We sell radio-control parts under our own brand and have them made under contract. Drivers of 1:8 and 1:10 off-road cars strip the gears of cheap steering servos, and the strong ones cost more than they will pay. We want a standard-size digital servo, a small geared position drive, that survives kerbs and jammed wheels and drops into existing cars. Robot hobbyists will also buy it as a joint. It will sell at about $20.

The car's tray, horn and receiver are fixed. A wheel hit or a curious hand may turn the horn past its travel, and this must do no harm. Cars run in dust and sand.

| Need | Target or limit |
|---|---|
| Volume | 100,000 a year |
| Factory cost | at most $8 |
| Stall torque at 6.6 V | 2.55 N·m (25 kg·cm class) |
| Lasting torque | 0.8 N·m |
| Speed at 6.6 V, unloaded | 60° in 0.17 s |
| Travel | 180° |
| Free play at the horn | at most 1° |
| Side load at stall, 1 mm below the shaft's end | 100 N, any direction |
| Supply | 4.8 to 6.6 V |
| Signal | servo pulses, 500 to 2,500 µs |
| Plug | three ways at 2.54 mm for 0.64 mm pins, supply in the middle |
| Tray opening | 41 × 20.5 mm; the lead's exit may stand 6 mm beyond one end, below the tray |
| Tray screws | four 4.5 mm holes on 48.8 × 9.8 mm |
| Depth below the tray's face | at most 30 mm |
| Height over all, with shaft | at most 48 mm |
| Horn | 25-tooth spline, 5.9 mm across, M3 screw |
| Mass | at most 65 g |
| Air temperature | -10 to 50 °C |

**Design reasoning**

**How much gearing, and from which motor**

The horn must turn at 60° in 0.17 s, which is 59 rpm, and stall at 2.55 N·m. Coreless and brushless motors would do this with less heat, but the $8 limit points to a brushed iron-core motor. The largest can that fits a 20.2 mm wide case with metal walls is about 17 mm across. One 19 mm long gives 13 mN·m at stall and 15,000 rpm on 6 V, so about 14.3 mN·m and 16,500 rpm on 6.6 V.

With 75% efficiency in the train, the torque needs a ratio of at least 2.55 / (0.0143 × 0.75) = 238. The speed allows at most 16,500 / 59 = 280. I aim for the middle.

The width limits the last wheel. At module 0.5, a 33-tooth wheel is 17.2 mm over its tips and leaves 1.5 mm a side for play and wall. Against an 11-tooth pinion that is only 3:1. Three equal stages would need 6.4:1 each, so I take four: 60/10, 50/11, 35/11 and 33/11, which makes 260:1.

**Folding four stages into 40 mm**

Laid out in a line, the four centre distances add up to 38 mm, and the end gears bring that to 48 mm. The case can be only 40.5 mm long. So I fold the train onto three axes: the output at x = 10.2, a centre pin at -0.8 and an end pin at -10. The first and third gears share the centre pin. Wheels that pass over each other have at least 0.4 mm between them, less their end play.

The motor stands upright at -9.55, almost under the end pin, so that pin cannot reach down into the deck's floor. It stands on a hood over the motor pinion, and the second wheel becomes a hollow drum that drops over the hood.

**What the teeth ask for**

At stall the tooth forces rise from about 10 N at the motor to 2.55 N·m / 8.25 mm = 309 N at the output. The modules follow: 0.25, 0.3, 0.4 and 0.5. The last mesh shares 3.2 mm of face, so its teeth see 309 / (3.2 × 0.5) × a form factor of about 3 = 580 MPa. That rules out plastic and brass. I use 420 stainless steel, hardened to 53 HRC. Only the motor pinion is brass, because its rim is 0.3 mm thick and must stretch over the shaft.

A hob cannot run out against a neighbouring wheel. The second and third pinions are therefore turned down at one end, hobbed through and pressed into hobbed wheels. The first gear is metal injection moulded in one piece, which needs no run-out. The output gear starts as a moulded blank, which brings its spline and sensor slot, and its teeth are hobbed afterwards.

The pins are 1.6 mm. Thicker ones would eat into the first gear's pinion, which has 0.57 mm left under its teeth. At stall the third pinion bears on the centre pin at its two ends, the nearer 3.0 mm above the lower bush, which pushes back with at most about 170 N: 170 N × 3.0 mm / 0.40 mm³ = about 1,300 MPa. Only a hardened pin takes that.

**Holding the output shaft**

The last mesh pushes with 309 / cos 20° = 329 N, 1.6 mm above the middle of the lower bearing. The bearings' middles are 7.25 mm apart, so the lower one takes 256 N. A 6 × 10 bearing is rated at 218 N static and a 6 × 12 at 295 N, so the larger goes below, inside a recess in the wheel. Above, a 3 mm high bearing would leave only 0.3 mm of roof under the scallops of the shaft's ring, so I drew the 2.5 mm high 6 × 10.

**Case: metal only where the heat is**

At 6.6 V a stalled motor turns about 25 W into heat. An all-plastic case would keep it in, and a fully machined aluminium case breaks the cost limit. I make only the middle of aluminium, as an extruded sleeve with a curved seat round the motor and a bead of silicone in the 0.2 mm gap. Only its ends are milled.

The gear deck and both covers are injection moulded in PA6-GF30. The volume pays for the moulds, and they form the ears, bosses and ribs at no further cost. At three of the pins' four ends, brass bushes spread the load in the plastic; the end pin's foot is pressed straight into its post.

The axes run from deck to top cover, so those two must agree. If each were located in the sleeve, the deck's 0.2 mm of play a side would tilt the axes, and the meshes allow only 0.06 mm. So the cover grips the four corners of the deck's rim directly, and a 0.1 mm seam stays open above the sleeve. Both moulds have to be tuned after their first shots.

**Sensing, board and lead**

A potentiometer sits under the deck on the output's axis. A magnetic encoder would wear less but cost more. The potentiometer's track covers 220° and has no stops, so the horn can be turned right round. Its split blade springs in a slot of the output gear, without play.

The board lies flat below the motor, soldered to the motor's two tags. The controller's firmware is to cut the drive back after ten seconds above 2.5 A. The three-core lead leaves through a soft boot, which the case squeezes so that a tug does not reach the solder.

**Assembly and service**

The gearbox is built upright on the deck: bush and end pin, potentiometer, motor with its two screws, first gear and centre pin, output gear, second gear, third gear, grease, cover. Shut, it is turned over onto its ears. Then come the sleeve, the board with its boot and lead, the bottom cover and four 1.8 × 30 screws, which have just under 4 mm of thread in the top cover. With those screws out, the top cover pulls off and worn gears can be changed.

**Check against the brief**

- Stall torque: to be tested. The motor gives 0.0143 × 260 × 0.75 = 2.8 N·m at 6.6 V. The last mesh then works hard: at 2.55 N·m its flanks see √(329 × 110,000 × 1.42 / (π × 3.2)) = about 2,260 MPa, so repeated stalls will wear them. Before release that mesh needs a wider face or a harder steel. Life to be tested.
- Lasting torque, 0.8 N·m: about 1.1 A and 2 W in the windings. To be tested hot.
- Speed: to be tested. The motor's free speed gives 0.16 s, which leaves little for starting up and the drag of the grease.
- Travel: met by the mechanics. The sensor's 220° track covers the 180°, with free rotation beyond. Whether the gears stand being driven back by a wheel hit, and how the controller acts beyond the sensor's track, are to be tested.
- Free play: the teeth give 0.3°, and with the pins' play I estimate just under 0.6°. To be tested.
- Side load at stall: missed on the bearings' ratings. From the side that is worst for each, 100 N brings the lower bearing to 334 N against 295 and the upper to 250 N against 218, up to 15% over. At the full 2.8 N·m it is about 20%. Before release both must give way to larger bearings, rated about a tenth above the loads at 2.8 N·m: at least 400 N below and 280 N above. A 6 × 13 bearing, rated at 440 N, and a 6 × 12 have that. The cover and shaft must grow taller to keep the roof, for which the 48 mm leave room, and the wheel's rim must stay strong enough. How the larger lower bearing's inner ring is kept from turning on its post, while the gears can still be changed, has to be worked out too. The model still has the smaller bearings and the shorter cover and shaft.
- Supply: on 4.8 V it stalls at about 2.0 N·m. The board's components aren't in the model yet, so whether they take 4.8 to 6.6 V is still to be shown.
- Signal: to be tested with the controller's firmware.
- Plug: met, 2.54 mm pitch for 0.64 mm pins, with the red core in the middle.
- Tray: the sizes are met. The case is 40.5 × 20.2 mm for an opening of 41 × 20.5 mm, and the 4.5 mm holes lie on 48.8 × 9.8 mm. The boot stands 4.75 mm beyond the opening; it has to go in first with the servo tilted, which needs a trial in thick trays.
- Depth and height: met, 26.7 of 30 mm and 43.6 of 48 mm.
- Horn: met, 25 teeth, 5.9 mm across, M3 thread.
- Mass: met as drawn, 57 of 65 g; the board's components and the larger bearings come on top.
- Temperature: to be tested, above all with a jammed wheel. On 4.8 V the motor stalls at 2.8 A, and at less once warm, so the firmware's 2.5 A limit must come down.
- Dust: to be tested. The deck's rim and the boot hold dirt back, but the 0.15 mm gap round the shaft is open, above a bearing without shields, and must get a seal. Nothing seals against water.
- Volume: moulding, extrusion and hobbing suit 100,000 a year. The tuned moulds are the risk: at ordinary moulding scatter I estimate that one gearbox in a hundred would run tight in its last mesh.
- Cost: not costed; all parts and work must be priced against the $8 before release. The brushed motor, the potentiometer, the plastic covers and the extruded sleeve serve it.

design.py (build123d, millimetres) builds the pieces and their assembly, and ends with product, the parts list, where each made piece names the folder of its shop programs. Its other words: bodies: what moves as one, the first standing still; joins: how the copies of a body hold; joints: a tree, each at 0 in the pose drawn; couples: gears, screws, belts and cables; cables: drawn only; order: each copy with the way it comes from, and how far; show: about six seconds of the product at work; stands: false if it is held, hung or bolted down; mounted: what a wall, door or bench holds; in_place: wound, tied or threaded where it sits; yearly: how many are made in a year; spec: the ratings, loads, sizes and flows of such a product; drives: what moves each axis; tolerances: datums, sizes and fits that matter, by piece. Part 1 of 2:

FILE: design.py
import math

from build123d import *


# Case
CASE_L, CASE_W, CASE_R = 40.5, 20.2, 0.6
LOWER_SEAM, UPPER_SEAM = 5.3, 26.7
SEAM_GAP = 0.1  # the top cover seats on the deck alone, and the deck in the sleeve
SLEEVE_TOP = UPPER_SEAM - SEAM_GAP
SLEEVE_H = SLEEVE_TOP - LOWER_SEAM
RIM_WALL, RIM_CHAMFER = 0.7, 0.2
REBATE_L, REBATE_W, REBATE_R = CASE_L - 2 * RIM_WALL, CASE_W - 2 * RIM_WALL, 1.3
LIP_PLAY = 0.2  # a side, round the deck and the bottom cover's lips
DRAFT, SHUT_DRAFT, RIM_DRAFT, LEAST_DRAFT = 1, 3, 2, 0.6
LEAD_IN = 0.3  # chamfer of seats and spigots
SCREW_X, SCREW_Y = 17.7, 7.5
SCREW_PLACES = [(i * SCREW_X, j * SCREW_Y) for i in (-1, 1) for j in (-1, 1)]
SCREW_D, SCREW_L, SCREW_PITCH, SCREW_HEAD_D, SCREW_HEAD_H = 1.8, 30, 0.6, 3.2, 1.4
SCREW_SEAT, SCREW_HOLE_D, SCREW_PILOT_D, SCREW_PILOT_TOP = 2, 2, 1.5, 33.2
SCREW_SHANK_D, SCREW_THREAD_L = 1.55, 8  # rolled thread on a thinner shank

# Gear train, greased, on two hardened pins. Each stage: module, teeth of pinion and wheel, their shifts, and how much their teeth are thinned.
# The moulded stages have the most backlash, the last one the least; with the bores' play the output has a little over half a degree.
STAGES = [
    (0.25, 10, 60, 0.4, -0.4, 0, 0.05),
    (0.3, 11, 50, 0.35, -0.2, 0.01, 0.03),
    (0.4, 11, 35, 0.3, -0.3, 0.01, 0.03),
    (0.5, 11, 33, 0.3, -0.3, 0.01, 0.01),
]
PRESSURE_ANGLE, ROOT_ROUND = 20, 0.2  # the round's height is in modules
PINIONS = [dict(module=m, teeth=z, shift=x, backlash=j) for m, z, _, x, _, j, _ in STAGES]
WHEELS = [dict(module=m, teeth=z, shift=x, backlash=j) for m, _, z, _, x, _, j in STAGES]
RATIOS = [wheel / pinion for _, pinion, wheel, *_ in STAGES]
CENTRES = [m * (pinion + wheel) / 2 for m, pinion, wheel, *_ in STAGES]
OUTPUT_X = 10.2
CENTRE_X = OUTPUT_X - CENTRES[3]
END_X = CENTRE_X - CENTRES[2]
MOTOR_X = CENTRE_X - CENTRES[0]
PIN_D, CENTRE_PIN_L, END_PIN_L = 1.6, 13.3, 8.8
GEAR_BORE, GEAR_PRESS, GEAR_BREAK = 1.615, 0.03, 0.1
SECOND_BORE, THIRD_BORE = 1.625, 1.62  # wider, since they close as the pinions are pressed into their wheels
PIN_PRESS, PINION_PRESS = 0.015, 0.015  # end pin in the deck, pinion on the motor
MOTOR_PINION_Z, MOTOR_PINION_H = 25.6, 2.2
FIRST_Z, FIRST_WHEEL_H, FIRST_PINION_H = 26.7, 1, 2
SECOND_Z, SECOND_WHEEL_H, SECOND_PINION_H, SECOND_SEAT_D = 28.1, 1.2, 2.4, 4.5
DRUM_D, DRUM_H, DRUM_ROOT_R, DRUM_BORE, DRUM_WEB = 10.2, 4.8, 0.4, 8, 1.5
THIRD_Z, THIRD_PINION_H, THIRD_WHEEL_H, THIRD_SEAT_D = FIRST_Z + FIRST_WHEEL_H + FIRST_PINION_H, 3.6, 2, 5.5
THIRD_RECESS_D, THIRD_RECESS_H = 6.8, 0.05
GEAR_FLOAT, OUTPUT_FLOAT, PASSING = 0.25, 0.2, 0.4  # end play, and the room between faces that pass

# Output gear, from its underside
OUTPUT_Z, OUTPUT_WHEEL_H = 28.6, 4.3
COLLAR_D, COLLAR_TOP, JOURNAL_TOP, SHAFT_TOP = 6.6, 6.9, 9.6, 15
SPLINE_D, SPLINE_ROOT_D, SPLINE_TEETH, SPLINE_L, SPLINE_CHAMFER = 5.9, 5.3, 25, 4.5, 0.5  # 25T standard servo horn
HORN_THREAD, HORN_PITCH, HORN_THREAD_L, HORN_DRILL_L, HORN_MOUTH_D = 3, 0.5, 6, 7.5, 3.6  # M3 horn screw
SPARE_HOLE_D, SPARE_HOLE_R = 1.2, 4
KEY_SLOT_L, KEY_SLOT_W, KEY_SLOT_DEEP = 5, 1.56, 2.4  # closes each leaf of the sensor's split blade by 0.02, with 2 N
BEARING_BORE = 6
BEARING_D, BEARING_H, BALL_D, BALLS = 10, 2.5, 1.2, 10  # MR106, 218 N static, in the cover
LOWER_BEARING_D, LOWER_BEARING_H, LOWER_BALL_D, LOWER_BALLS = 12, 3, 1.6, 9  # MR126, 295 N static, for the last mesh's 256 N at stall
WHEEL_SEAT_D, COVER_SEAT_D = LOWER_BEARING_D - 0.01, BEARING_D - 0.05  # the outer rings are pressed in
JOURNAL_D, BEARING_POST_D = BEARING_BORE - 0.01, BEARING_BORE - 0.02  # the inner rings slide on
WHEEL_SEAT_H, WHEEL_RELIEF_D, RELIEF_D, RELIEF_H, END_PLAY = 2.6, 10.6, 8.4, 0.3, 0.1
LOWER_BEARING_Z, UPPER_BEARING_Z = OUTPUT_Z + WHEEL_SEAT_H - LOWER_BEARING_H, OUTPUT_Z + COLLAR_TOP + OUTPUT_FLOAT
BUSH_D, BUSH_H, BUSH_BORE, BUSH_PRESS, BUSH_BOSS_D = 3.5, 2.3, 1.61, 0.04, 5.9
THIRD_TOP = THIRD_Z + THIRD_PINION_H + THIRD_WHEEL_H
LOWER_BUSH_Z, UPPER_BUSH_Z, BOSS_Z = FIRST_Z - BUSH_H, THIRD_TOP + GEAR_FLOAT, THIRD_TOP + PASSING

# Top cover
EAR_SPAN, EAR_H, EAR_R, EAR_EDGE_R = 55.8, 2.7, 1.8, 0.25
EAR_TOP = UPPER_SEAM + EAR_H
EAR_HOLE_X, EAR_HOLE_Y, EAR_HOLE_D, EAR_SLOT_W = 24.4, 4.9, 4.5, 2.7  # standard servo mount
GUSSET_L, GUSSET_H, GUSSET_W = 2.9, 1.6, 0.9
END_LEAN, SIDE_LEAN, EDGE_R = 3.5, 2, 0.4
LEDGE = [(-CASE_L / 2, 34.2), (5, 37.3), (CASE_L / 2, 35)]
HUMP_FOOT_X, HUMP_TOP_X, HUMP_FOOT_Z, COVER_TOP = -18.5, -13.3, 33.8, 39
HUMP_FOOT_W, HUMP_TOP_W = 18.5, 16
STEP_Z, STEP_END_X, STEP_R, STEP_LEAN = 37.9, 19.7, 2.2, 5
RING_D, RING_H, RING_SLOPE, SCALLOP_D, SCALLOP_R, SCALLOPS = 11.6, 0.6, 45, 2, 5.7, 4
SHAFT_HOLE_D = 6.2
LABEL_X, LABEL_L, LABEL_W, LABEL_R, LABEL_H, LABEL_PLAY = -6.6, 10.3, 13.4, 1.2, 0.2, 0.15
COVER_WALL, COVER_BOSS_R, BEARING_BOSS_D, RIB_W, WHEEL_GAP = 1.2, 1.85, 12.4, 0.9, 0.2
ROOF_STEP_X, COVER_RIB_Z, TWIN_RIB_X, PIN_ROOF, PIN_RELIEF_D = 7.2, 35.9, 1.5, 38.1, 1.9
ROOM_PLAY, REGISTER_GRIP = 0.1, 0.01  # a side: clear of the deck's rim, but tight on its four corners

# Gear deck
DECK_L, DECK_W, DECK_R = REBATE_L - 2 * LIP_PLAY, REBATE_W - 2 * LIP_PLAY, REBATE_R - LIP_PLAY
DECK_FLOOR, DECK_RIM_TOP, DECK_RIM_W, DECK_BOSS_D, DECK_ROOT_R = 26.4, 28, 1.2, 3.5, 0.25
DECK_Z, DECK_PLATE_Z = 23.6, 24.9
WHEEL_ROOM_D, SHOULDER_D, PEDESTAL_W, PEDESTAL_L = 15.9, 7.2, 8.6, 12
HOOD_D, HOOD_TOP, POST_D, POST_FLAT, END_PIN_Z = 6.4, 29, 4.2, 1.7, 28.9
POCKET_D, POCKET_TOP, MOTOR_PAD_D, PILOT_PLAY = 4.4, 28.1, 7.6, 0.03
MOTOR_BEAM_W, MOTOR_SCREW_HOLE_D, MOTOR_SCREW_BORE_D, MOTOR_SCREW_Z = 3.8, 1.9, 3.5, 26
PEG_D, PEG_H, PEG_PAD_D = 1.4, 1, 2.6  # the motor fits one way round only
TAB_W, TAB_T, TAB_TAPER, TAB_BARB, TAB_LAND, TAB_NOSE, WINDOW_W = 4, 0.8, 0.14, 0.4, 0.5, 1.5, 0.8
CHEEK_L, CHEEK_T, CHEEK_Z = 8, 1, 20.7
GATE_POCKET_W, GATE_POCKET_DEEP, GATE_POCKET_H = 3, 0.6, 1.7

# Motor and potentiometer
MOTOR_D, MOTOR_L, MOTOR_CAP, MOTOR_BOSS_D, MOTOR_BOSS_H, MOTOR_REAR_BOSS_H, MOTOR_SHAFT_D = 17, 19, 1.5, 5, 1.2, 0.4, 1.5
MOTOR_TAG_Y, MOTOR_TAG_W, MOTOR_TAG_T, MOTOR_TAG_L, MOTOR_SHOULDER_W = 6.2, 1.2, 0.3, 2.9, 2.1
MOTOR_SCREW_D, MOTOR_SCREW_PITCH, MOTOR_SCREW_L, MOTOR_SCREW_HEAD_D, MOTOR_SCREW_HEAD_H = 1.6, 0.35, 4, 3.2, 1.3  # ISO 7045 M1.6 x 4
MOTOR_SCREW_Y, MOTOR_KEY_X, MOTOR_KEY_D, MOTOR_HOLE_L = 5, -6, 1.6, 2.4  # two tapped holes and a plain one in its face
POT_W, POT_H, POT_BUSH_D, POT_BUSH_H, POT_SHAFT_D, POT_SHAFT_L = 11, 5, 5, 1.7, 3.5, 9.8
POT_BLADE_T, POT_BLADE_L, POT_SLIT_W, POT_TAG_X, POT_TAG_PITCH, POT_TAG_L, POT_PLAY = 1.6, 3.2, 0.5, -4.5, 2, 2, 0.1
BARB_Z, POT_ROOM = DECK_Z - POT_H - 2 * POT_PLAY, POT_W / 2 + POT_PLAY

# Sleeve, inside
SLEEVE_WALL, SEAT_D, SEAT_ANGLE, SLEEVE_FILLET = 1.2, MOTOR_D + 0.4, 130, 0.45
CHANNEL_GAP, CHANNEL_RIB_L, LOWER_REBATE_H = 1.4, 1.6, 1.3

# Bottom cover, inside
BOTTOM_WALL, BOTTOM_FLOOR, LIP_H, HEAD_BORE_D = 1.3, 1.2, 1.1, 3.4
HEAD_BOSS_R, SCREW_BOSS_R = 2.6, 2.1
BOARD_RIB_Y, BOARD_RIB_L = 3.4, 2.2  # from the end wall, under the boot's lugs and clear of the solder joints

# Board
BOARD_Z, BOARD_T, BOARD_L, BOARD_W, BOARD_NOTCH_R = 2.2, 0.8, 35, 16.8, 3
BOARD_TOP = BOARD_Z + BOARD_T
TONGUE_W, TONGUE_L = 5.4, 0.7  # between the boot's lugs
LEAD_PAD_X, LEAD_PAD_PITCH, LEAD_PAD_HOLE = 15.6, 2.2, 0.9
POT_PAD_X, POT_PAD_Y, POT_PAD_PITCH, POT_PAD_HOLE, TAG_HOLE = 10.5, 6.9, 1.7, 0.6, 1.6

# Boot, lead and socket
LEAD_Z, CORE_D, POT_WIRE_D = 4.2, 1.5, 0.8
FLANGE_T, FLANGE_W, FLANGE_H, FLANGE_CROWN = 1, 6.8, 3.6, 0.35
NOSE_L, NOSE_ROOT, NOSE_TIP = 4, (6.3, 3.1), (5.9, 2.5)
NECK_W, NECK_H, KEEPER_T, KEEPER_W, KEEPER_H = 6, 2.9, 0.8, 7.4, 4
BOOT_SQUEEZE = 0.2  # a side, between sleeve and bottom cover
NECK_L, SLEEVE_NOTCH_W = BOTTOM_WALL - BOOT_SQUEEZE, NECK_W + 0.2
BOOT_HOLE_W, BOOT_HOLE_H = 4.5, 1.5
BOOT_GRIP = 0.15  # a side: in the neck the passage pinches the lead
LUG_L, LUG_W, LUG_H, LUG_SQUEEZE = 1.8, 1, 2.6, 0.2  # they stop the board's free end and press it on its ribs
SOCKET_L, SOCKET_W, SOCKET_T, SOCKET_PITCH, SOCKET_COLLAR_L, SOCKET_STEP = 14.4, 7.8, 2.5, 2.54, 5, 0.15  # JR servo socket, 0.64 pins
CONTACT_W, CONTACT_L, CONTACT_X = 1.7, 10.5, 3
SOCKET_AT, SOCKET_ANGLE = (33.9, -14.7, SOCKET_W / 2 + SOCKET_STEP), -18
TIE_AT, TIE_ANGLE, TIE_LOOP, TIE_W, TIE_T, TIE_PITCH, TIE_TAIL = (17.6, -19.7, 4), 14, (9.2, 7), 1.6, 0.7, 1.8, 6.5

BASE = (Align.CENTER, Align.CENTER, Align.MIN)


def tan(degrees):
    return math.tan(math.radians(degrees))


def level(z):
    return Plane.XY.offset(z)


def tip_d(gear):
    return gear["module"] * (gear["teeth"] + 2 + 2 * gear["shift"])


def polar(radius, angle):
    return radius * math.cos(angle), radius * math.sin(angle)


def disc(z, d, x=0):
    with BuildSketch(level(z)) as sketch:
        with Locations((x, 0)):
            Circle(d / 2)
    return sketch.sketch


def outline(plane, points):
    with BuildSketch(plane) as sketch:
        with BuildLine():
            Polyline(*points, close=True)
        make_face()
    return sketch.sketch


def mirrored(points):
    return points + [(-u, v) for u, v in reversed(points)]


def involute_teeth(z, gear, half_pitch=False):
    """A spur gear's outline, with a tooth on +x, or a gap."""
    module, teeth, angle = gear["module"], gear["teeth"], math.radians(PRESSURE_ANGLE)
    pitch_r, tip_r = module * teeth / 2, tip_d(gear) / 2
    base_r, root_r = pitch_r * math.cos(angle), tip_r - 2.25 * module
    thickness = module * (math.pi / 2 + 2 * gear["shift"] * math.tan(angle)) - gear["backlash"]

    def half(radius):
        local = math.acos(min(base_r / radius, 1))
        return thickness / (2 * pitch_r) + math.tan(angle) - angle - math.tan(local) + local

    foot_r = root_r + ROOT_ROUND * module
    radii = [foot_r + (tip_r - foot_r) * k / 5 for k in range(6)]
    step = 2 * math.pi / teeth
    with BuildSketch(level(z)) as sketch:
        with BuildLine():
            for a in ((k + half_pitch / 2) * step for k in range(teeth)):
                Spline(*[polar(r, a - half(r)) for r in radii])
                ThreePointArc(polar(tip_r, a - half(tip_r)), polar(tip_r, a), polar(tip_r, a + half(tip_r)))
                Spline(*[polar(r, a + half(r)) for r in reversed(radii)])
                ThreePointArc(polar(foot_r, a + half(foot_r)), polar(root_r, a + step / 2), polar(foot_r, a + step - half(foot_r)))
        make_face()
    return sketch.sketch


def corner_blocks(z, radius, reach=3):
    """Four bosses round the case screws, run out into the corners."""
    with BuildSketch(level(z)) as sketch:
        with GridLocations(2 * SCREW_X + reach, 2 * SCREW_Y + reach, 2, 2):
            RectangleRounded(2 * radius + reach, 2 * radius + reach, radius)
    return sketch.sketch


def screw_circles(z, d):
    with BuildSketch(level(z)) as sketch:
        with Locations(*SCREW_PLACES):
            Circle(d / 2)
    return sketch.sketch


def motor_screw_circles(z, d, x=MOTOR_X):
    with BuildSketch(level(z)) as sketch:
        with Locations((x, -MOTOR_SCREW_Y), (x, MOTOR_SCREW_Y)):
            Circle(d / 2)
    return sketch.sketch


def deck_plan(z, grown=0):
    """The deck's outline, which the covers and the sleeve follow."""
    with BuildSketch(level(z)) as sketch:
        RectangleRounded(DECK_L + 2 * grown, DECK_W + 2 * grown, DECK_R + grown)
    return sketch.sketch


def ledge_profile(drop):
    (x0, z0), peak, (x1, z1) = [(x, z - drop) for x, z in LEDGE]
    return outline(Plane.XZ, [(x0, z0), peak, (x1, z1), (x1, COVER_TOP), (x0, COVER_TOP)])


def cover_skin():
    """The top cover's outside, solid."""
    rise = COVER_TOP - EAR_TOP
    with BuildPart() as shoulders:
        extrude(outline(Plane.XZ, mirrored([(CASE_L / 2, EAR_TOP), (CASE_L / 2 - rise * tan(END_LEAN), COVER_TOP)])), CASE_W, both=True)
        extrude(outline(Plane.YZ, mirrored([(CASE_W / 2, EAR_TOP), (CASE_W / 2 - rise * tan(SIDE_LEAN), COVER_TOP)])), CASE_L, both=True, mode=Mode.INTERSECT)
        extrude(ledge_profile(0), CASE_W, both=True, mode=Mode.SUBTRACT)
        fillet(shoulders.edges().filter_by(lambda e: e.center().Z > EAR_TOP + 1), EDGE_R)
    hump_section = outline(Plane.YZ, mirrored([(HUMP_FOOT_W / 2, HUMP_FOOT_Z), (HUMP_TOP_W / 2, COVER_TOP)]))
    with BuildPart() as plateau:
        extrude(outline(Plane.XZ, [(HUMP_FOOT_X, HUMP_FOOT_Z), (OUTPUT_X, HUMP_FOOT_Z), (OUTPUT_X, COVER_TOP), (HUMP_TOP_X, COVER_TOP)]), CASE_W, both=True)
        extrude(hump_section, CASE_L, both=True, mode=Mode.INTERSECT)
        flank = [(0, HUMP_FOOT_Z), (-HUMP_FOOT_W / 2, HUMP_FOOT_Z), (-HUMP_TOP_W / 2, COVER_TOP), (0, COVER_TOP)]
        revolve(outline(Plane.YZ.offset(OUTPUT_X), flank), Axis((OUTPUT_X, 0, 0), (0, 0, 1)), 180)
        fillet(plateau.edges().filter_by(lambda e: e.center().Z > COVER_TOP - 0.01 or (e.center().X < HUMP_TOP_X and e.center().Z > HUMP_FOOT_Z + 1)), EDGE_R)
    with BuildPart() as step:
        with BuildSketch(Plane.XZ) as side:
            Polygon((OUTPUT_X, HUMP_FOOT_Z), (STEP_END_X, HUMP_FOOT_Z), (STEP_END_X - (STEP_Z - HUMP_FOOT_Z) * tan(STEP_LEAN), STEP_Z), (OUTPUT_X, STEP_Z), align=None)
            fillet(side.vertices().group_by(Axis.Y)[-1].sort_by(Axis.X)[-1], STEP_R)
        extrude(amount=CASE_W, both=True)
        extrude(hump_section, CASE_L, both=True, mode=Mode.INTERSECT)
        fillet(step.edges().filter_by(lambda e: abs(e.center().Y) > 1 and e.center().X > OUTPUT_X + 1 and e.center().Z > HUMP_FOOT_Z + 0.1), EDGE_R)
    with BuildPart() as ring:
        extrude(disc(COVER_TOP, RING_D, OUTPUT_X), RING_H, taper=RING_SLOPE)
        with Locations((OUTPUT_X, 0, COVER_TOP)):
            with PolarLocations(SCALLOP_R, SCALLOPS):
                Cone(SCALLOP_D / 2, SCALLOP_D / 2 + RING_H * tan(RING_SLOPE), RING_H, align=BASE, mode=Mode.SUBTRACT)
    with BuildPart() as skin:
        with BuildSketch(level(UPPER_SEAM)) as ears:
            RectangleRounded(EAR_SPAN, CASE_W, EAR_R)
            with GridLocations(2 * EAR_HOLE_X, 2 * EAR_HOLE_Y, 2, 2):
                Circle(EAR_HOLE_D / 2, mode=Mode.SUBTRACT)
            with GridLocations(EAR_SPAN, 2 * EAR_HOLE_Y, 2, 2):
                Rectangle(EAR_SPAN - 2 * EAR_HOLE_X, EAR_SLOT_W, mode=Mode.SUBTRACT)
            fillet(ears.vertices().filter_by(lambda v: abs(v.X) > EAR_HOLE_X + 1 and abs(v.Y) < EAR_HOLE_Y + EAR_SLOT_W * 0.6), EDGE_R)
        extrude(amount=EAR_H)
        fillet(skin.edges().group_by(Axis.Z)[-1], EAR_EDGE_R)
        with Locations((0, 0, UPPER_SEAM)):
            Box(CASE_L, CASE_W, EAR_H, align=BASE)
        add([shoulders.part, plateau.part, step.part, ring.part])
        for side in (-1, 1):
            root = CASE_L / 2 - GUSSET_H * tan(END_LEAN) - 0.1
            gusset = [(side * root, EAR_TOP), (side * (CASE_L / 2 + GUSSET_L), EAR_TOP), (side * root, EAR_TOP + GUSSET_H)]
            extrude(outline(Plane.XZ, gusset), GUSSET_W / 2, both=True)
        with BuildSketch(level(COVER_TOP)):
            with Locations((LABEL_X, 0)):
                RectangleRounded(LABEL_L + 2 * LABEL_PLAY, LABEL_W + 2 * LABEL_PLAY, LABEL_R + LABEL_PLAY)
        extrude(amount=-LABEL_H, mode=Mode.SUBTRACT)
    return skin.part


def cover_room():
    """The gear room in the top cover, with its bosses, ribs and seats."""
    roof, low_roof = COVER_TOP - COVER_WALL, STEP_Z - COVER_WALL
    foot, end = HUMP_FOOT_Z - COVER_WALL, STEP_END_X - COVER_WALL
    with BuildPart() as vault:
        extrude(outline(Plane.XZ, [(HUMP_FOOT_X + COVER_WALL / 2, foot), (end, foot), (end - WHEEL_GAP, low_roof - COVER_WALL), (end - WHEEL_GAP - COVER_WALL, low_roof),
                                   (ROOF_STEP_X + roof - low_roof, low_roof), (ROOF_STEP_X, roof), (HUMP_TOP_X + COVER_WALL / 2, roof)]), CASE_W, both=True)
        extrude(outline(Plane.YZ, mirrored([(HUMP_FOOT_W / 2 - RIB_W, foot), (HUMP_TOP_W / 2 - RIB_W, roof)])), CASE_L, both=True, mode=Mode.INTERSECT)
    with BuildPart() as registers:  # they grip the corners of the deck's rim, and set the cover's seats over the deck's
        extrude(corner_blocks(UPPER_SEAM, COVER_BOSS_R - ROOM_PLAY), DECK_RIM_TOP - UPPER_SEAM)
        extrude(deck_plan(DECK_FLOOR, -REGISTER_GRIP), DECK_RIM_TOP - DECK_FLOOR, taper=RIM_DRAFT, mode=Mode.SUBTRACT)
    with BuildPart() as room:
        extrude(deck_plan(UPPER_SEAM, ROOM_PLAY), roof - UPPER_SEAM, taper=RIM_DRAFT)
        add(registers.part, mode=Mode.SUBTRACT)
        extrude(deck_plan(UPPER_SEAM, LEAD_IN - ROOM_PLAY), LEAD_IN, taper=45)
        extrude(ledge_profile(COVER_WALL), CASE_W, both=True, mode=Mode.SUBTRACT)
        add(vault.part)
        with Locations((-DECK_L / 2 - ROOM_PLAY, 0, UPPER_SEAM)):  # room for the scar of the deck's gate
            Box(2 * GATE_POCKET_DEEP, GATE_POCKET_W, GATE_POCKET_H, align=BASE)
        extrude(corner_blocks(DECK_RIM_TOP, COVER_BOSS_R), COVER_TOP - DECK_RIM_TOP, taper=-LEAST_DRAFT, mode=Mode.SUBTRACT)
        extrude(disc(DECK_RIM_TOP, tip_d(WHEELS[3]) + 2 * WHEEL_GAP, OUTPUT_X), OUTPUT_Z + OUTPUT_WHEEL_H + OUTPUT_FLOAT + RELIEF_H - DECK_RIM_TOP, taper=LEAST_DRAFT)
        extrude(screw_circles(DECK_RIM_TOP, SCREW_PILOT_D), SCREW_PILOT_TOP - DECK_RIM_TOP)
        extrude(disc(UPPER_BEARING_Z, BEARING_BOSS_D, OUTPUT_X), COVER_TOP - UPPER_BEARING_Z, taper=-DRAFT, mode=Mode.SUBTRACT)
        for x in (CENTRE_X, END_X):
            extrude(disc(BOSS_Z, BUSH_BOSS_D, x), COVER_TOP - BOSS_Z, taper=-DRAFT, mode=Mode.SUBTRACT)
        with BuildSketch(level(COVER_RIB_Z)):
            with Locations(((END_X + OUTPUT_X) / 2, 0)):
                Rectangle(OUTPUT_X - END_X, RIB_W)
            with Locations((CENTRE_X - TWIN_RIB_X, 0), (CENTRE_X + TWIN_RIB_X, 0), (END_X, 0)):
                Rectangle(RIB_W, CASE_W)
        extrude(amount=COVER_TOP - UPPER_BUSH_Z, mode=Mode.SUBTRACT)
        for x in (CENTRE_X, END_X):
            extrude(disc(UPPER_BUSH_Z, BUSH_D, x), BUSH_H)
            extrude(disc(UPPER_BUSH_Z, PIN_RELIEF_D, x), PIN_ROOF - UPPER_BUSH_Z)
        seat_top = UPPER_BEARING_Z + BEARING_H
        revolve(outline(Plane.XZ.move(Pos(OUTPUT_X, 0, 0)), [
            (0, UPPER_BEARING_Z), (BEARING_D / 2 + LEAD_IN, UPPER_BEARING_Z), (COVER_SEAT_D / 2, UPPER_BEARING_Z + LEAD_IN), (COVER_SEAT_D / 2, seat_top), (RELIEF_D / 2, seat_top),
            (RELIEF_D / 2 - 0.5, seat_top + RELIEF_H), (SHAFT_HOLE_D / 2, seat_top + RELIEF_H), (SHAFT_HOLE_D / 2, COVER_TOP + RING_H), (0, COVER_TOP + RING_H)]), Axis((OUTPUT_X, 0, 0), (0, 0, 1)))
    return room.part


def make_top_cover():
    skin, room = cover_skin(), cover_room()
    with BuildPart() as cover:
        add(skin)
        add(room, mode=Mode.SUBTRACT)
    return cover.part


def make_label():
    with BuildPart() as label:
        with BuildSketch():
            RectangleRounded(LABEL_L, LABEL_W, LABEL_R)
        extrude(amount=LABEL_H)
    return label.part


def sleeve_section():
    """The extrusion: a box with the motor's curved seat and channels for the screws."""
    inner_l, inner_w, seat_r = CASE_L - 2 * SLEEVE_WALL, CASE_W - 2 * SLEEVE_WALL, SEAT_D / 2
    with BuildSketch() as rooms:
        Rectangle(inner_l, inner_w)
        with Locations((MOTOR_X, 0)):
            Circle(seat_r + SLEEVE_WALL, mode=Mode.SUBTRACT)
            Circle(seat_r)
            with BuildSketch(mode=Mode.PRIVATE) as mouth:
                x, y = polar(CASE_L, math.radians(SEAT_ANGLE))
                Polygon((0, 0), (x, y), (x, -y), align=None)
            add(mouth.sketch)
        with Locations(*[(SCREW_X - CHANNEL_GAP - SLEEVE_WALL / 2, j * inner_w / 2) for j in (-1, 1)]):
            Rectangle(SLEEVE_WALL, 2 * CHANNEL_RIB_L, mode=Mode.SUBTRACT)
        with Locations(*[(inner_l / 2, j * (SCREW_Y - CHANNEL_GAP - SLEEVE_WALL / 2)) for j in (-1, 1)]):
            Rectangle(2 * CHANNEL_RIB_L, SLEEVE_WALL, mode=Mode.SUBTRACT)
        Rectangle(inner_l, inner_w, mode=Mode.INTERSECT)
        corner = lambda v: abs(v.X) > SCREW_X and abs(v.Y) > SCREW_Y
        on_seat = lambda v: v.X > MOTOR_X and math.hypot(v.X - MOTOR_X, v.Y) < seat_r + SLEEVE_WALL + 0.01 and abs(v.Y) < inner_w / 2 - 0.01
        fillet(rooms.vertices().filter_by(lambda v: not corner(v) and not on_seat(v)), SLEEVE_FILLET)
        fillet(rooms.vertices().filter_by(corner), REBATE_R - (SLEEVE_WALL - RIM_WALL))
    with BuildSketch() as section:
        RectangleRounded(CASE_L, CASE_W, CASE_R)
        add(rooms.sketch, mode=Mode.SUBTRACT)
    return section.sketch


def make_sleeve():
    section = sleeve_section()
    with BuildPart() as sleeve:
        extrude(section, SLEEVE_H, dir=(0, 0, 1))
        extrude(deck_plan(0, LIP_PLAY), LOWER_REBATE_H, mode=Mode.SUBTRACT)
        extrude(deck_plan(SLEEVE_H, LIP_PLAY), DECK_Z - SLEEVE_TOP, mode=Mode.SUBTRACT)
        ends = sleeve.faces().sort_by(Axis.Z)
        chamfer([edge for end in (ends[0], ends[-1]) for edge in end.inner_wires()[0].edges()], RIM_CHAMFER)
        with Locations((CASE_L / 2, 0, 0)):  # notch for the boot's neck
            Box(2 * SLEEVE_WALL, SLEEVE_NOTCH_W, 2 * (LEAD_Z + NECK_H / 2 - LOWER_SEAM), mode=Mode.SUBTRACT)
    return sleeve.part


def deck_bores():
    """What is cored from below: the motor's pilot and pinion pocket, and the potentiometer's bore."""
    pilot_top, bush_top = DECK_Z + MOTOR_BOSS_H + END_PLAY, DECK_Z + POT_BUSH_H + 2 * END_PLAY
    post_top, shaft_r, bush_r = LOWER_BEARING_Z + LOWER_BEARING_H - END_PLAY, POT_SHAFT_D / 2 + 1.5 * POT_PLAY, (POT_BUSH_D + POT_PLAY) / 2
    with BuildPart() as bores:
        extrude(disc(DECK_Z, MOTOR_BOSS_D + PILOT_PLAY, MOTOR_X), pilot_top - DECK_Z)
        extrude(disc(pilot_top, POCKET_D, MOTOR_X), POCKET_TOP - pilot_top, taper=SHUT_DRAFT)
        revolve(outline(Plane.XZ.move(Pos(OUTPUT_X, 0, 0)), [
            (0, DECK_Z), (bush_r + LEAD_IN, DECK_Z), (bush_r, DECK_Z + LEAD_IN), (bush_r, bush_top), (shaft_r + POT_PLAY, bush_top), (shaft_r, post_top), (0, post_top)]), Axis((OUTPUT_X, 0, 0), (0, 0, 1)))
    return bores.part


def deck_windows():
    """The windows over the snap tabs' barbs."""
    rise = DECK_FLOOR - BARB_Z
    points = [(POT_ROOM, BARB_Z), (POT_ROOM + rise * tan(LEAST_DRAFT), DECK_FLOOR), (POT_ROOM - WINDOW_W - rise * tan(SHUT_DRAFT), DECK_FLOOR), (POT_ROOM - WINDOW_W, BARB_Z)]
    return beside_sensor(points)


def beside_sensor(points):
    """A section left and right of the potentiometer, narrowing toward the tabs' tips."""
    tip_z = BARB_Z - TAB_NOSE
    front = [(TAB_W / 2 - TAB_NOSE * tan(SHUT_DRAFT), tip_z), (TAB_W / 2 + (DECK_FLOOR - BARB_Z) * tan(SHUT_DRAFT), DECK_FLOOR)]
    with BuildPart() as pair:
        for side in (-1, 1):
            extrude(outline(Plane.XZ, [(OUTPUT_X + side * x, z) for x, z in points]), TAB_W, both=True)
        extrude(outline(Plane.YZ, mirrored(front)), CASE_L, both=True, mode=Mode.INTERSECT)
    return pair.part


def make_gear_deck():
    bores, windows = deck_bores(), deck_windows()
    tip_z, barb = BARB_Z - TAB_NOSE, POT_ROOM - TAB_BARB
    tabs = beside_sensor([  # they snap over the potentiometer
        (barb, DECK_PLATE_Z), (POT_ROOM + TAB_T + TAB_TAPER, DECK_PLATE_Z), (POT_ROOM + TAB_T, tip_z), (POT_ROOM + POT_PLAY, tip_z), (barb, BARB_Z - TAB_LAND)])
    with BuildPart() as posts:  # for the end pin and the lower bearing
        extrude(disc(DECK_FLOOR, HOOD_D, END_X), HOOD_TOP - DECK_FLOOR, taper=DRAFT)
        extrude(disc(DECK_FLOOR, SHOULDER_D, OUTPUT_X), LOWER_BEARING_Z - DECK_FLOOR)
        with BuildSketch(level(DECK_FLOOR)):
            with Locations((OUTPUT_X, 0)):
                SlotOverall(PEDESTAL_L, PEDESTAL_W, rotation=90)
        extrude(amount=LOWER_BEARING_Z - PASSING - DECK_FLOOR)
        extrude(disc(DECK_FLOOR, WHEEL_ROOM_D, CENTRE_X), HOOD_TOP - DECK_FLOOR, mode=Mode.SUBTRACT)
        with BuildSketch(level(POCKET_TOP)):
            with Locations((END_X, 0)):
                Circle(POST_D / 2)
                Rectangle(2 * POST_FLAT, POST_D, mode=Mode.INTERSECT)
        extrude(amount=SECOND_Z + DRUM_H - DRUM_WEB - POCKET_TOP, taper=DRAFT)
        extrude(disc(LOWER_BEARING_Z, BEARING_POST_D, OUTPUT_X), LOWER_BEARING_H - END_PLAY)
        chamfer(posts.edges().filter_by(lambda e: e.center().X > 0).group_by(Axis.Z)[-1], LEAD_IN)
    with BuildPart() as tray:  # inside the rim
        with BuildSketch(level(DECK_FLOOR)):
            Rectangle(DECK_L - 2 * DECK_RIM_W, DECK_W - 2 * DECK_RIM_W)
            with Locations(*SCREW_PLACES):
                Circle(DECK_BOSS_D / 2, mode=Mode.SUBTRACT)
        extrude(amount=DECK_RIM_TOP - DECK_FLOOR)
        fillet(tray.edges().group_by(Axis.Z)[0], DECK_ROOT_R)
    with BuildPart() as peg:
        extrude(disc(DECK_Z, PEG_D, MOTOR_X + MOTOR_KEY_X), -PEG_H)
        chamfer(peg.edges().group_by(Axis.Z)[0], LEAD_IN)
    with BuildPart() as deck:
        extrude(deck_plan(DECK_FLOOR), DECK_Z - DECK_FLOOR)
        extrude(deck_plan(DECK_FLOOR), DECK_RIM_TOP - DECK_FLOOR, taper=RIM_DRAFT)
        add(tray.part, mode=Mode.SUBTRACT)
        with BuildSketch(level(DECK_Z)):  # cored between pads and ribs
            Rectangle(DECK_L - 2 * DECK_RIM_W, DECK_W - 2 * DECK_RIM_W)
            with Locations(*SCREW_PLACES):
                Circle(DECK_BOSS_D / 2, mode=Mode.SUBTRACT)
            with Locations((MOTOR_X, 0)):
                Circle(MOTOR_PAD_D / 2, mode=Mode.SUBTRACT)
                Rectangle(2 * (CENTRE_X - MOTOR_X), RIB_W, mode=Mode.SUBTRACT)
                with Locations((MOTOR_KEY_X, 0)):
                    Rectangle(2 * PEG_PAD_D, PEG_PAD_D, mode=Mode.SUBTRACT)
            for x, width in ((MOTOR_X, MOTOR_BEAM_W), (CENTRE_X, BUSH_BOSS_D), (OUTPUT_X, PEDESTAL_W)):  # solid beams under the motor's screws and the last mesh
                with Locations((x, 0)):
                    Rectangle(width, DECK_W, mode=Mode.SUBTRACT)
        extrude(amount=DECK_PLATE_Z - DECK_Z, mode=Mode.SUBTRACT)
        with BuildSketch(level(DECK_Z)):  # the potentiometer is glued between two cheeks
            with Locations((OUTPUT_X, 0)):
                with GridLocations(0, 2 * POT_ROOM + CHEEK_T, 1, 2):
                    Rectangle(CHEEK_L, CHEEK_T)
        extrude(amount=CHEEK_Z - DECK_Z)
        add([tabs, posts.part, peg.part])
        extrude(disc(DECK_FLOOR, BUSH_BOSS_D, CENTRE_X), FIRST_Z - DECK_FLOOR - END_PLAY)
        extrude(disc(LOWER_BUSH_Z, BUSH_D, CENTRE_X), BUSH_H, mode=Mode.SUBTRACT)
        extrude(disc(END_PIN_Z, PIN_D - PIN_PRESS, END_X), END_PIN_L, mode=Mode.SUBTRACT)
        extrude(motor_screw_circles(DECK_Z, MOTOR_SCREW_HOLE_D), MOTOR_SCREW_Z - DECK_Z, mode=Mode.SUBTRACT)
        extrude(motor_screw_circles(MOTOR_SCREW_Z, MOTOR_SCREW_BORE_D), DECK_FLOOR - MOTOR_SCREW_Z, mode=Mode.SUBTRACT)
        extrude(screw_circles(DECK_FLOOR, SCREW_HOLE_D), DECK_FLOOR - DECK_Z, both=True, mode=Mode.SUBTRACT)
        add([bores, windows], mode=Mode.SUBTRACT)
    return deck.part


def boot_notch():
    """The bottom cover's notch for the boot's neck, open upward."""
    floor = LEAD_Z - NECK_H / 2
    return outline(Plane.YZ.offset(CASE_L / 2), mirrored([(NECK_W / 2, floor), (NECK_W / 2 + (LOWER_SEAM - floor) * tan(SHUT_DRAFT), LOWER_SEAM)]))


def bottom_skin():
    with BuildPart() as skin:
        with BuildSketch(level(LOWER_SEAM)):
            RectangleRounded(CASE_L, CASE_W, CASE_R)
        extrude(amount=-LOWER_SEAM, taper=DRAFT)
        fillet(skin.edges().group_by(Axis.Z)[0], EDGE_R)
    return skin.part


def make_bottom_cover():
    skin = bottom_skin()
    with BuildPart() as room:
        with BuildSketch(level(LOWER_SEAM)):
            RectangleRounded(CASE_L - 2 * BOTTOM_WALL, CASE_W - 2 * BOTTOM_WALL, CASE_R)
        extrude(amount=BOTTOM_FLOOR - LOWER_SEAM, taper=DRAFT)
        fillet(room.edges().group_by(Axis.Z)[0], EDGE_R)
        extrude(corner_blocks(BOTTOM_FLOOR, HEAD_BOSS_R), BOARD_TOP - BOTTOM_FLOOR, mode=Mode.SUBTRACT)
        extrude(corner_blocks(LOWER_SEAM, SCREW_BOSS_R), BOARD_TOP - LOWER_SEAM, mode=Mode.SUBTRACT)
        with BuildSketch(level(BOTTOM_FLOOR)):  # ribs under the board
            with Locations(*[(CASE_L / 2 - BOTTOM_WALL, j * BOARD_RIB_Y) for j in (-1, 1)]):
                Rectangle(2 * BOARD_RIB_L, RIB_W)
        extrude(amount=BOARD_Z - BOTTOM_FLOOR, mode=Mode.SUBTRACT)
    with BuildPart() as lips:  # they locate in the sleeve's corners
        extrude(deck_plan(LOWER_SEAM), LIP_H, taper=RIM_DRAFT)
        extrude(corner_blocks(LOWER_SEAM, SCREW_BOSS_R), LIP_H, mode=Mode.INTERSECT)
    with BuildPart() as cover:
        add(skin)
        add(room.part, mode=Mode.SUBTRACT)
        add(lips.part)
        extrude(screw_circles(0, SCREW_HOLE_D), LOWER_SEAM + LIP_H, mode=Mode.SUBTRACT)
        extrude(screw_circles(0, HEAD_BORE_D), SCREW_SEAT, mode=Mode.SUBTRACT)
        extrude(boot_notch(), 2 * BOTTOM_WALL, both=True, mode=Mode.SUBTRACT)
    return cover.part


def crowned(x, width, height):
    """The boot's section: flat sides, top and bottom arched."""
    w, h = width / 2, height / 2
    with BuildSketch(Plane.YZ.offset(x)) as sketch:
        with BuildLine():
            Line((w, -h), (w, h))
            ThreePointArc((w, h), (0, h + FLANGE_CROWN), (-w, h))
            Line((-w, h), (-w, -h))
            ThreePointArc((-w, -h), (0, -h - FLANGE_CROWN), (w, -h))
        make_face()
        fillet(sketch.vertices(), EDGE_R)
    return sketch.sketch


def boot_body():
    with BuildPart() as body:
        extrude(crowned(0, FLANGE_W, FLANGE_H), FLANGE_T)
        loft([crowned(FLANGE_T, *NOSE_ROOT), crowned(FLANGE_T + NOSE_L, *NOSE_TIP)])
        with BuildSketch(Plane.YZ):  # neck
            RectangleRounded(NECK_W + 2 * BOOT_SQUEEZE, NECK_H + 2 * BOOT_SQUEEZE, EDGE_R)
        extrude(amount=-NECK_L)
        with BuildSketch(Plane.YZ.offset(-NECK_L)):  # keeper behind the wall
            RectangleRounded(KEEPER_W, KEEPER_H, EDGE_R)
        extrude(amount=-KEEPER_T)
        root, board_end = -NECK_L - KEEPER_T, (BOARD_L - CASE_L) / 2
        heel, finger = BOARD_Z + EDGE_R - LEAD_Z, BOARD_TOP - LUG_SQUEEZE - LEAD_Z
        lug = [(root, heel), (board_end, heel), (board_end, finger), (root - LUG_L, finger), (root - LUG_L, finger + LUG_H), (root, finger + LUG_H)]
        for side in (-1, 1):
            extrude(outline(Plane.XZ.offset(side * (KEEPER_W - LUG_W) / 2), lug), LUG_W / 2, both=True)
    return body.part


def boot_hole(x, pinch=0):
    with BuildSketch(Plane.YZ.offset(x)) as sketch:
        SlotOverall(BOOT_HOLE_W - 2 * pinch, BOOT_HOLE_H - 2 * pinch)
    return sketch.sketch


def boot_passage():
    """The lead's size through the nose, narrower in the neck, where the case squeezes it further."""
    with BuildPart() as passage:
        extrude(boot_hole(0, BOOT_GRIP), -NECK_L - KEEPER_T)
        loft([boot_hole(0, BOOT_GRIP), boot_hole(FLANGE_T)])
        extrude(boot_hole(FLANGE_T), NOSE_L)
    return passage.part


def make_cable_boot():
    body, passage = boot_body(), boot_passage()
    with BuildPart() as boot:
        add(body)
        add(passage, mode=Mode.SUBTRACT)
    return boot.part


def make_motor_pinion():
    """Drawn brass, whose thin rim stretches on the motor's shaft without cracking."""
    with BuildPart() as pinion:
        extrude(disc(0, tip_d(PINIONS[0]) + 2 * GEAR_BREAK), MOTOR_PINION_H)
        chamfer(pinion.edges().group_by(Axis.Z)[-1], LEAD_IN)
        extrude(involute_teeth(0, PINIONS[0]), MOTOR_PINION_H, mode=Mode.INTERSECT)
        extrude(disc(0, MOTOR_SHAFT_D - PINION_PRESS), MOTOR_PINION_H, mode=Mode.SUBTRACT)
    return pinion.part


def stepped_pinion(gear, face, seat_d, seat_h, bore):
    """A pinion whose upper end is turned down, teeth and all, to be pressed into its wheel."""
    with BuildPart() as pinion:
        extrude(disc(0, tip_d(gear) + 1), face)
        extrude(disc(face, seat_d + GEAR_PRESS), seat_h)
        chamfer(pinion.edges().group_by(Axis.Z)[-1], GEAR_BREAK)
        extrude(involute_teeth(0, gear), face + seat_h, mode=Mode.INTERSECT)
        extrude(disc(0, bore), face + seat_h, mode=Mode.SUBTRACT)
    return pinion.part


def make_first_gear():
    """Wheel and pinion in one piece."""
    with BuildPart() as gear:
        extrude(involute_teeth(0, WHEELS[0], half_pitch=True), FIRST_WHEEL_H)
        extrude(involute_teeth(FIRST_WHEEL_H, PINIONS[1]), FIRST_PINION_H)
        extrude(disc(0, GEAR_BORE), FIRST_WHEEL_H + FIRST_PINION_H, mode=Mode.SUBTRACT)
    return gear.part


def make_second_wheel():
    with BuildPart() as wheel:
        extrude(involute_teeth(0, WHEELS[1]), SECOND_WHEEL_H)
        extrude(disc(0, DRUM_D), DRUM_H)
        chamfer(wheel.edges().group_by(Axis.Z)[-1], GEAR_BREAK)
        fillet(wheel.edges().filter_by(GeomType.CIRCLE).filter_by(lambda e: abs(e.radius - DRUM_D / 2) < 0.01).sort_by(Axis.Z)[0], DRUM_ROOT_R)
        extrude(disc(0, DRUM_BORE), DRUM_H - DRUM_WEB, mode=Mode.SUBTRACT)
        extrude(disc(0, SECOND_SEAT_D), DRUM_H, mode=Mode.SUBTRACT)
    return wheel.part


def make_second_pinion():
    return stepped_pinion(PINIONS[2], SECOND_PINION_H, SECOND_SEAT_D, DRUM_WEB, SECOND_BORE)


def make_third_wheel():
    with BuildPart() as wheel:
        extrude(involute_teeth(0, WHEELS[2]), THIRD_WHEEL_H)
        extrude(disc(THIRD_WHEEL_H, THIRD_RECESS_D), -THIRD_RECESS_H, mode=Mode.SUBTRACT)
        extrude(disc(0, THIRD_SEAT_D), THIRD_WHEEL_H, mode=Mode.SUBTRACT)
    return wheel.part


def make_third_pinion():
    return stepped_pinion(PINIONS[3], THIRD_PINION_H, THIRD_SEAT_D, THIRD_WHEEL_H, THIRD_BORE)


def spline_section(z, grown=0):
    """V serrations with a land on tip and root."""
    flanks = ((SPLINE_D, -0.1), (SPLINE_D, 0.1), (SPLINE_ROOT_D, 0.42), (SPLINE_ROOT_D, 0.58))
    return outline(level(z), [polar(d / 2 + grown, (k + share) * 2 * math.pi / SPLINE_TEETH) for k in range(SPLINE_TEETH) for d, share in flanks])


def key_slot():
    """For the potentiometer's blade, with a lead-in."""
    mouth = WHEEL_SEAT_H + RELIEF_H
    with BuildPart() as slot:
        with BuildSketch(level(mouth)):
            SlotOverall(KEY_SLOT_L + 2 * LEAD_IN, KEY_SLOT_W + 2 * LEAD_IN)
        extrude(amount=LEAD_IN, taper=45)
        with BuildSketch(level(mouth + LEAD_IN)):
            SlotOverall(KEY_SLOT_L, KEY_SLOT_W)
        extrude(amount=KEY_SLOT_DEEP - LEAD_IN)
    return slot.part


def make_output_gear():
    thread_end, floor, slot = SHAFT_TOP - HORN_THREAD_L, WHEEL_SEAT_H + RELIEF_H, key_slot()
    drill_r = (HORN_THREAD - HORN_PITCH) / 2
    serrated = spline_section(0)
    with BuildSketch(level(SHAFT_TOP - SPLINE_L)) as gaps:
        Circle(COLLAR_D / 2)
        add(serrated, mode=Mode.SUBTRACT)
    with BuildPart() as gear:
        extrude(involute_teeth(0, WHEELS[3]), OUTPUT_WHEEL_H)
        revolve(outline(Plane.XZ, [
            (0, OUTPUT_WHEEL_H), (COLLAR_D / 2, OUTPUT_WHEEL_H), (COLLAR_D / 2, COLLAR_TOP - GEAR_BREAK), (COLLAR_D / 2 - GEAR_BREAK, COLLAR_TOP),
            (JOURNAL_D / 2, COLLAR_TOP), (JOURNAL_D / 2, JOURNAL_TOP), (SPLINE_D / 2, JOURNAL_TOP + LEAD_IN),
            (SPLINE_D / 2, SHAFT_TOP - SPLINE_CHAMFER), (SPLINE_D / 2 - SPLINE_CHAMFER, SHAFT_TOP), (HORN_MOUTH_D / 2, SHAFT_TOP), (HORN_THREAD / 2, SHAFT_TOP - (HORN_MOUTH_D - HORN_THREAD) / 2),
            (HORN_THREAD / 2, thread_end), (drill_r, thread_end), (drill_r, SHAFT_TOP - HORN_DRILL_L), (0, SHAFT_TOP - HORN_DRILL_L - drill_r * tan(20))]), Axis.Z)
        extrude(gaps.sketch, SPLINE_L, mode=Mode.SUBTRACT)
        revolve(outline(Plane.XZ, [  # seat of the lower bearing
            (0, 0), (LOWER_BEARING_D / 2 + LEAD_IN, 0), (WHEEL_SEAT_D / 2, LEAD_IN), (WHEEL_SEAT_D / 2, WHEEL_SEAT_H), (WHEEL_RELIEF_D / 2, WHEEL_SEAT_H), (WHEEL_RELIEF_D / 2, floor), (0, floor)]), Axis.Z, mode=Mode.SUBTRACT)
        add(slot, mode=Mode.SUBTRACT)
        with Locations((0, -SPARE_HOLE_R, 0)):
            Cylinder(SPARE_HOLE_D / 2, OUTPUT_WHEEL_H, align=BASE, mode=Mode.SUBTRACT)
    return gear.part


def make_pin_bush():
    with BuildPart() as bush:
        extrude(disc(0, BUSH_D + BUSH_PRESS), BUSH_H)
        chamfer(bush.edges().group_by(Axis.Z)[-1], LEAD_IN)
        Cylinder(BUSH_BORE / 2, BUSH_H, align=BASE, mode=Mode.SUBTRACT)
    return bush.part


def gear_pin(length):
    with BuildPart() as pin:
        Cylinder(PIN_D / 2, length, align=BASE)
        chamfer(pin.edges().filter_by(GeomType.CIRCLE), 0.2)
    return pin.part


def make_centre_pin():
    return gear_pin(CENTRE_PIN_L)


def make_end_pin():
    return gear_pin(END_PIN_L)

def bearing_ring(outside, height, ball_d, inner):
    race_r = (BEARING_BORE + outside) / 4
    low, high = (BEARING_BORE / 2, race_r - ball_d / 3) if inner else (race_r + ball_d / 3, outside / 2)
    with BuildPart() as ring:
        with BuildSketch(Plane.XZ) as section:
            with Locations(((low + high) / 2, height / 2)):
                Rectangle(high - low, height)
            chamfer(section.vertices(), 0.12)
            with Locations((race_r, height / 2)):
                Circle(ball_d * 0.52, mode=Mode.SUBTRACT)
        revolve(axis=Axis.Z)
    return ring.part


def caged_balls(outside, height, ball_d, count):
    race_r = (BEARING_BORE + outside) / 4
    with BuildPart() as balls:
        with BuildSketch(Plane.XZ):  # cage
            with Locations((race_r, height / 2)):
                Rectangle(ball_d * 0.4, ball_d * 0.3)
        revolve(axis=Axis.Z)
        with Locations((0, 0, height / 2)):
            with PolarLocations(race_r, count):
                Sphere(ball_d / 2)
    return balls.part


def make_bearing_inner_ring():
    return bearing_ring(BEARING_D, BEARING_H, BALL_D, inner=True)


def make_bearing_outer_ring():
    return bearing_ring(BEARING_D, BEARING_H, BALL_D, inner=False)


def make_bearing_balls():
    return caged_balls(BEARING_D, BEARING_H, BALL_D, BALLS)


def make_lower_bearing_inner_ring():
    return bearing_ring(LOWER_BEARING_D, LOWER_BEARING_H, LOWER_BALL_D, inner=True)


def make_lower_bearing_outer_ring():
    return bearing_ring(LOWER_BEARING_D, LOWER_BEARING_H, LOWER_BALL_D, inner=False)


def make_lower_bearing_balls():
    return caged_balls(LOWER_BEARING_D, LOWER_BEARING_H, LOWER_BALL_D, LOWER_BALLS)


def make_motor():
    with BuildPart() as motor:
        extrude(disc(0, MOTOR_D), MOTOR_CAP - MOTOR_L)
        fillet(motor.edges().group_by(Axis.Z)[-1], 0.8)
        extrude(disc(-MOTOR_L, MOTOR_D - 0.8), MOTOR_CAP)  # brush cap
        extrude(disc(-MOTOR_L - MOTOR_REAR_BOSS_H, MOTOR_BOSS_D), MOTOR_REAR_BOSS_H + MOTOR_L + MOTOR_BOSS_H)  # bearing bosses
        chamfer(motor.edges().group_by(Axis.Z)[-1], 0.3)
        extrude(disc(-MOTOR_L, MOTOR_SHAFT_D + 0.04), MOTOR_L + MOTOR_BOSS_H, mode=Mode.SUBTRACT)
        extrude(motor_screw_circles(0, MOTOR_SCREW_D, 0), -MOTOR_HOLE_L, mode=Mode.SUBTRACT)
        extrude(disc(0, MOTOR_KEY_D, MOTOR_KEY_X), -MOTOR_HOLE_L, mode=Mode.SUBTRACT)
        with Locations(*[(0, j * MOTOR_TAG_Y, -MOTOR_L - MOTOR_TAG_L) for j in (-1, 1)]):
            Box(MOTOR_TAG_W, MOTOR_TAG_T, MOTOR_TAG_L, align=BASE)
        with Locations(*[(0, j * MOTOR_TAG_Y, BOARD_TOP - DECK_Z) for j in (-1, 1)]):  # the tags' shoulders set the board's height
            Box(MOTOR_SHOULDER_W, MOTOR_TAG_T, DECK_Z - MOTOR_L - BOARD_TOP, align=BASE)
    return motor.part


def make_motor_shaft():
    with BuildPart() as shaft:
        extrude(disc(-MOTOR_L, MOTOR_SHAFT_D), MOTOR_L + MOTOR_PINION_Z + MOTOR_PINION_H - DECK_Z)
        chamfer(shaft.edges().group_by(Axis.Z)[-1], 0.3)
    return shaft.part


def make_potentiometer():
    with BuildPart() as pot:
        with BuildSketch():
            RectangleRounded(POT_W, POT_W, 0.8)
        extrude(amount=-POT_H)
        extrude(disc(0, POT_BUSH_D), POT_BUSH_H)
        extrude(disc(1 - POT_H, POT_SHAFT_D + 0.04), POT_H + POT_BUSH_H, mode=Mode.SUBTRACT)
        with Locations(*[(POT_TAG_X, k * POT_TAG_PITCH, -POT_H - POT_TAG_L) for k in (-1, 0, 1)]):
            Box(0.3, 0.9, POT_TAG_L, align=BASE)
    return pot.part


def make_potentiometer_shaft():
    with BuildPart() as shaft:
        extrude(disc(1 - POT_H, POT_SHAFT_D), POT_H - 1 + POT_SHAFT_L)
        with Locations(*[(0, j * (POT_BLADE_T + POT_SHAFT_D) / 2, POT_SHAFT_L - POT_BLADE_L) for j in (-1, 1)]):
            Box(POT_SHAFT_D, POT_SHAFT_D, POT_BLADE_L, align=BASE, mode=Mode.SUBTRACT)
        chamfer(shaft.edges().group_by(Axis.Z)[-1], 0.2)
        with Locations((0, 0, POT_SHAFT_L - POT_BLADE_L)):  # the slit leaves two springy leaves
            Box(POT_SHAFT_D + 1, POT_SLIT_W, POT_BLADE_L, align=BASE, mode=Mode.SUBTRACT)
    return shaft.part


LEAD_PADS = [(LEAD_PAD_X, k * LEAD_PAD_PITCH) for k in (-1, 0, 1)]
POT_PADS = [(POT_PAD_X + k * POT_PAD_PITCH, POT_PAD_Y) for k in (-1, 0, 1)]
MOTOR_PADS = [(MOTOR_X, j * MOTOR_TAG_Y) for j in (-1, 1)]


def board_outline():
    with BuildSketch() as sketch:
        Rectangle(BOARD_L, BOARD_W)
        with Locations((BOARD_L / 2, 0)):
            Rectangle(2 * TONGUE_L, TONGUE_W)
        with GridLocations(2 * SCREW_X + BOARD_NOTCH_R, 2 * SCREW_Y + BOARD_NOTCH_R, 2, 2):
            RectangleRounded(3 * BOARD_NOTCH_R, 3 * BOARD_NOTCH_R, BOARD_NOTCH_R - 0.5, mode=Mode.SUBTRACT)
    return sketch.sketch


def make_control_board():
    with BuildPart() as board:
        extrude(board_outline(), BOARD_T)
        for pads, hole in ((LEAD_PADS, LEAD_PAD_HOLE), (POT_PADS, POT_PAD_HOLE), (MOTOR_PADS, TAG_HOLE)):
            with Locations(*pads):
                Cylinder(hole / 2, BOARD_T, align=BASE, mode=Mode.SUBTRACT)
    return board.part


def cross_recess(z):
    with BuildSketch(level(z)) as sketch:
        Rectangle(1.9, 0.5)
        Rectangle(0.5, 1.9)
    return sketch.sketch


def make_case_screw():
    with BuildPart() as screw:
        extrude(disc(0, SCREW_HEAD_D), SCREW_HEAD_H)
        fillet(screw.edges().group_by(Axis.Z)[-1], 0.6)
        extrude(disc(0, SCREW_SHANK_D), -SCREW_L)
        extrude(disc(-SCREW_L, SCREW_D), SCREW_THREAD_L)
        chamfer(screw.edges().group_by(Axis.Z)[0], 0.3)
        extrude(cross_recess(SCREW_HEAD_H), -1, mode=Mode.SUBTRACT)
    return screw.part


def make_motor_screw():
    with BuildPart() as screw:
        extrude(disc(0, MOTOR_SCREW_HEAD_D), MOTOR_SCREW_HEAD_H)
        fillet(screw.edges().group_by(Axis.Z)[-1], 0.6)
        extrude(disc(0, MOTOR_SCREW_D), -MOTOR_SCREW_L)
        chamfer(screw.edges().group_by(Axis.Z)[0], 0.2)
        extrude(cross_recess(MOTOR_SCREW_HEAD_H), -0.9, mode=Mode.SUBTRACT)
    return screw.part


def make_socket_housing():
    """Along +x from its cable end, the three ways stacked along z."""
    ways = [(0, k * SOCKET_PITCH) for k in (-1, 0, 1)]
    with BuildPart() as housing:
        with BuildSketch(Plane.YZ) as nose:
            Rectangle(SOCKET_T, SOCKET_W)
            chamfer(nose.vertices().group_by(Axis.X)[-1], 0.5)  # the key against a reversed plug
        extrude(amount=SOCKET_L)
        with BuildSketch(Plane.YZ):
            Rectangle(SOCKET_T + 2 * SOCKET_STEP, SOCKET_W + 2 * SOCKET_STEP)
        extrude(amount=SOCKET_COLLAR_L)
        with BuildSketch(Plane.YZ):
            with Locations(*ways):
                Rectangle(CONTACT_W, CONTACT_W)
        extrude(amount=CONTACT_X + CONTACT_L, mode=Mode.SUBTRACT)
        with BuildSketch(Plane.YZ):
            with Locations(*ways):
                Rectangle(1, 1)
        extrude(amount=SOCKET_L, mode=Mode.SUBTRACT)
        with BuildSketch(Plane.XZ):  # windows, with the lances that latch the contacts
            with Locations(*[(SOCKET_COLLAR_L + 0.4, z) for _, z in ways]):
                Rectangle(6, CONTACT_W, align=(Align.MIN, Align.CENTER))
                Rectangle(3.4, CONTACT_W - 0.6, align=(Align.MIN, Align.CENTER), mode=Mode.SUBTRACT)
        extrude(amount=SOCKET_T, mode=Mode.SUBTRACT)
    return housing.part


def make_socket_contact():
    with BuildPart() as contact:
        with BuildSketch(Plane.YZ.offset(CONTACT_X)):
            Rectangle(CONTACT_W, CONTACT_W)
        extrude(amount=CONTACT_L)
        with BuildSketch(Plane.YZ.offset(CONTACT_X + CONTACT_L)):
            Rectangle(0.7, 0.7)
        extrude(amount=-6, mode=Mode.SUBTRACT)
    return contact.part


def make_twist_tie():
    """Two turns about x round the hank, and the twisted ends behind it."""
    turns, per_turn = 2.1, 12
    full = lambda v: math.copysign(abs(v) ** 0.75, v)
    angles = [2 * math.pi * k / per_turn for k in range(round(turns * per_turn) + 1)]
    points = [(TIE_PITCH * (a / (2 * math.pi) - turns / 2), TIE_LOOP[0] / 2 * full(math.cos(a)), TIE_LOOP[1] / 2 * full(math.sin(a))) for a in angles]
    with BuildPart() as tie:
        with BuildLine() as path:
            Spline(*points)
        with BuildSketch(Plane(path.line @ 0, x_dir=(path.line % 0).cross(Vector(0, 1, 0)), z_dir=path.line % 0)):
            SlotOverall(TIE_W, TIE_T)
        sweep(path=path.line, is_frenet=True)
        with BuildSketch(Plane.YZ):  # twisted ends
            with Locations((TIE_LOOP[0] / 2 + TIE_T, -TIE_T)):
                Circle(TIE_T)
        extrude(amount=-TIE_TAIL)
    return tie.part
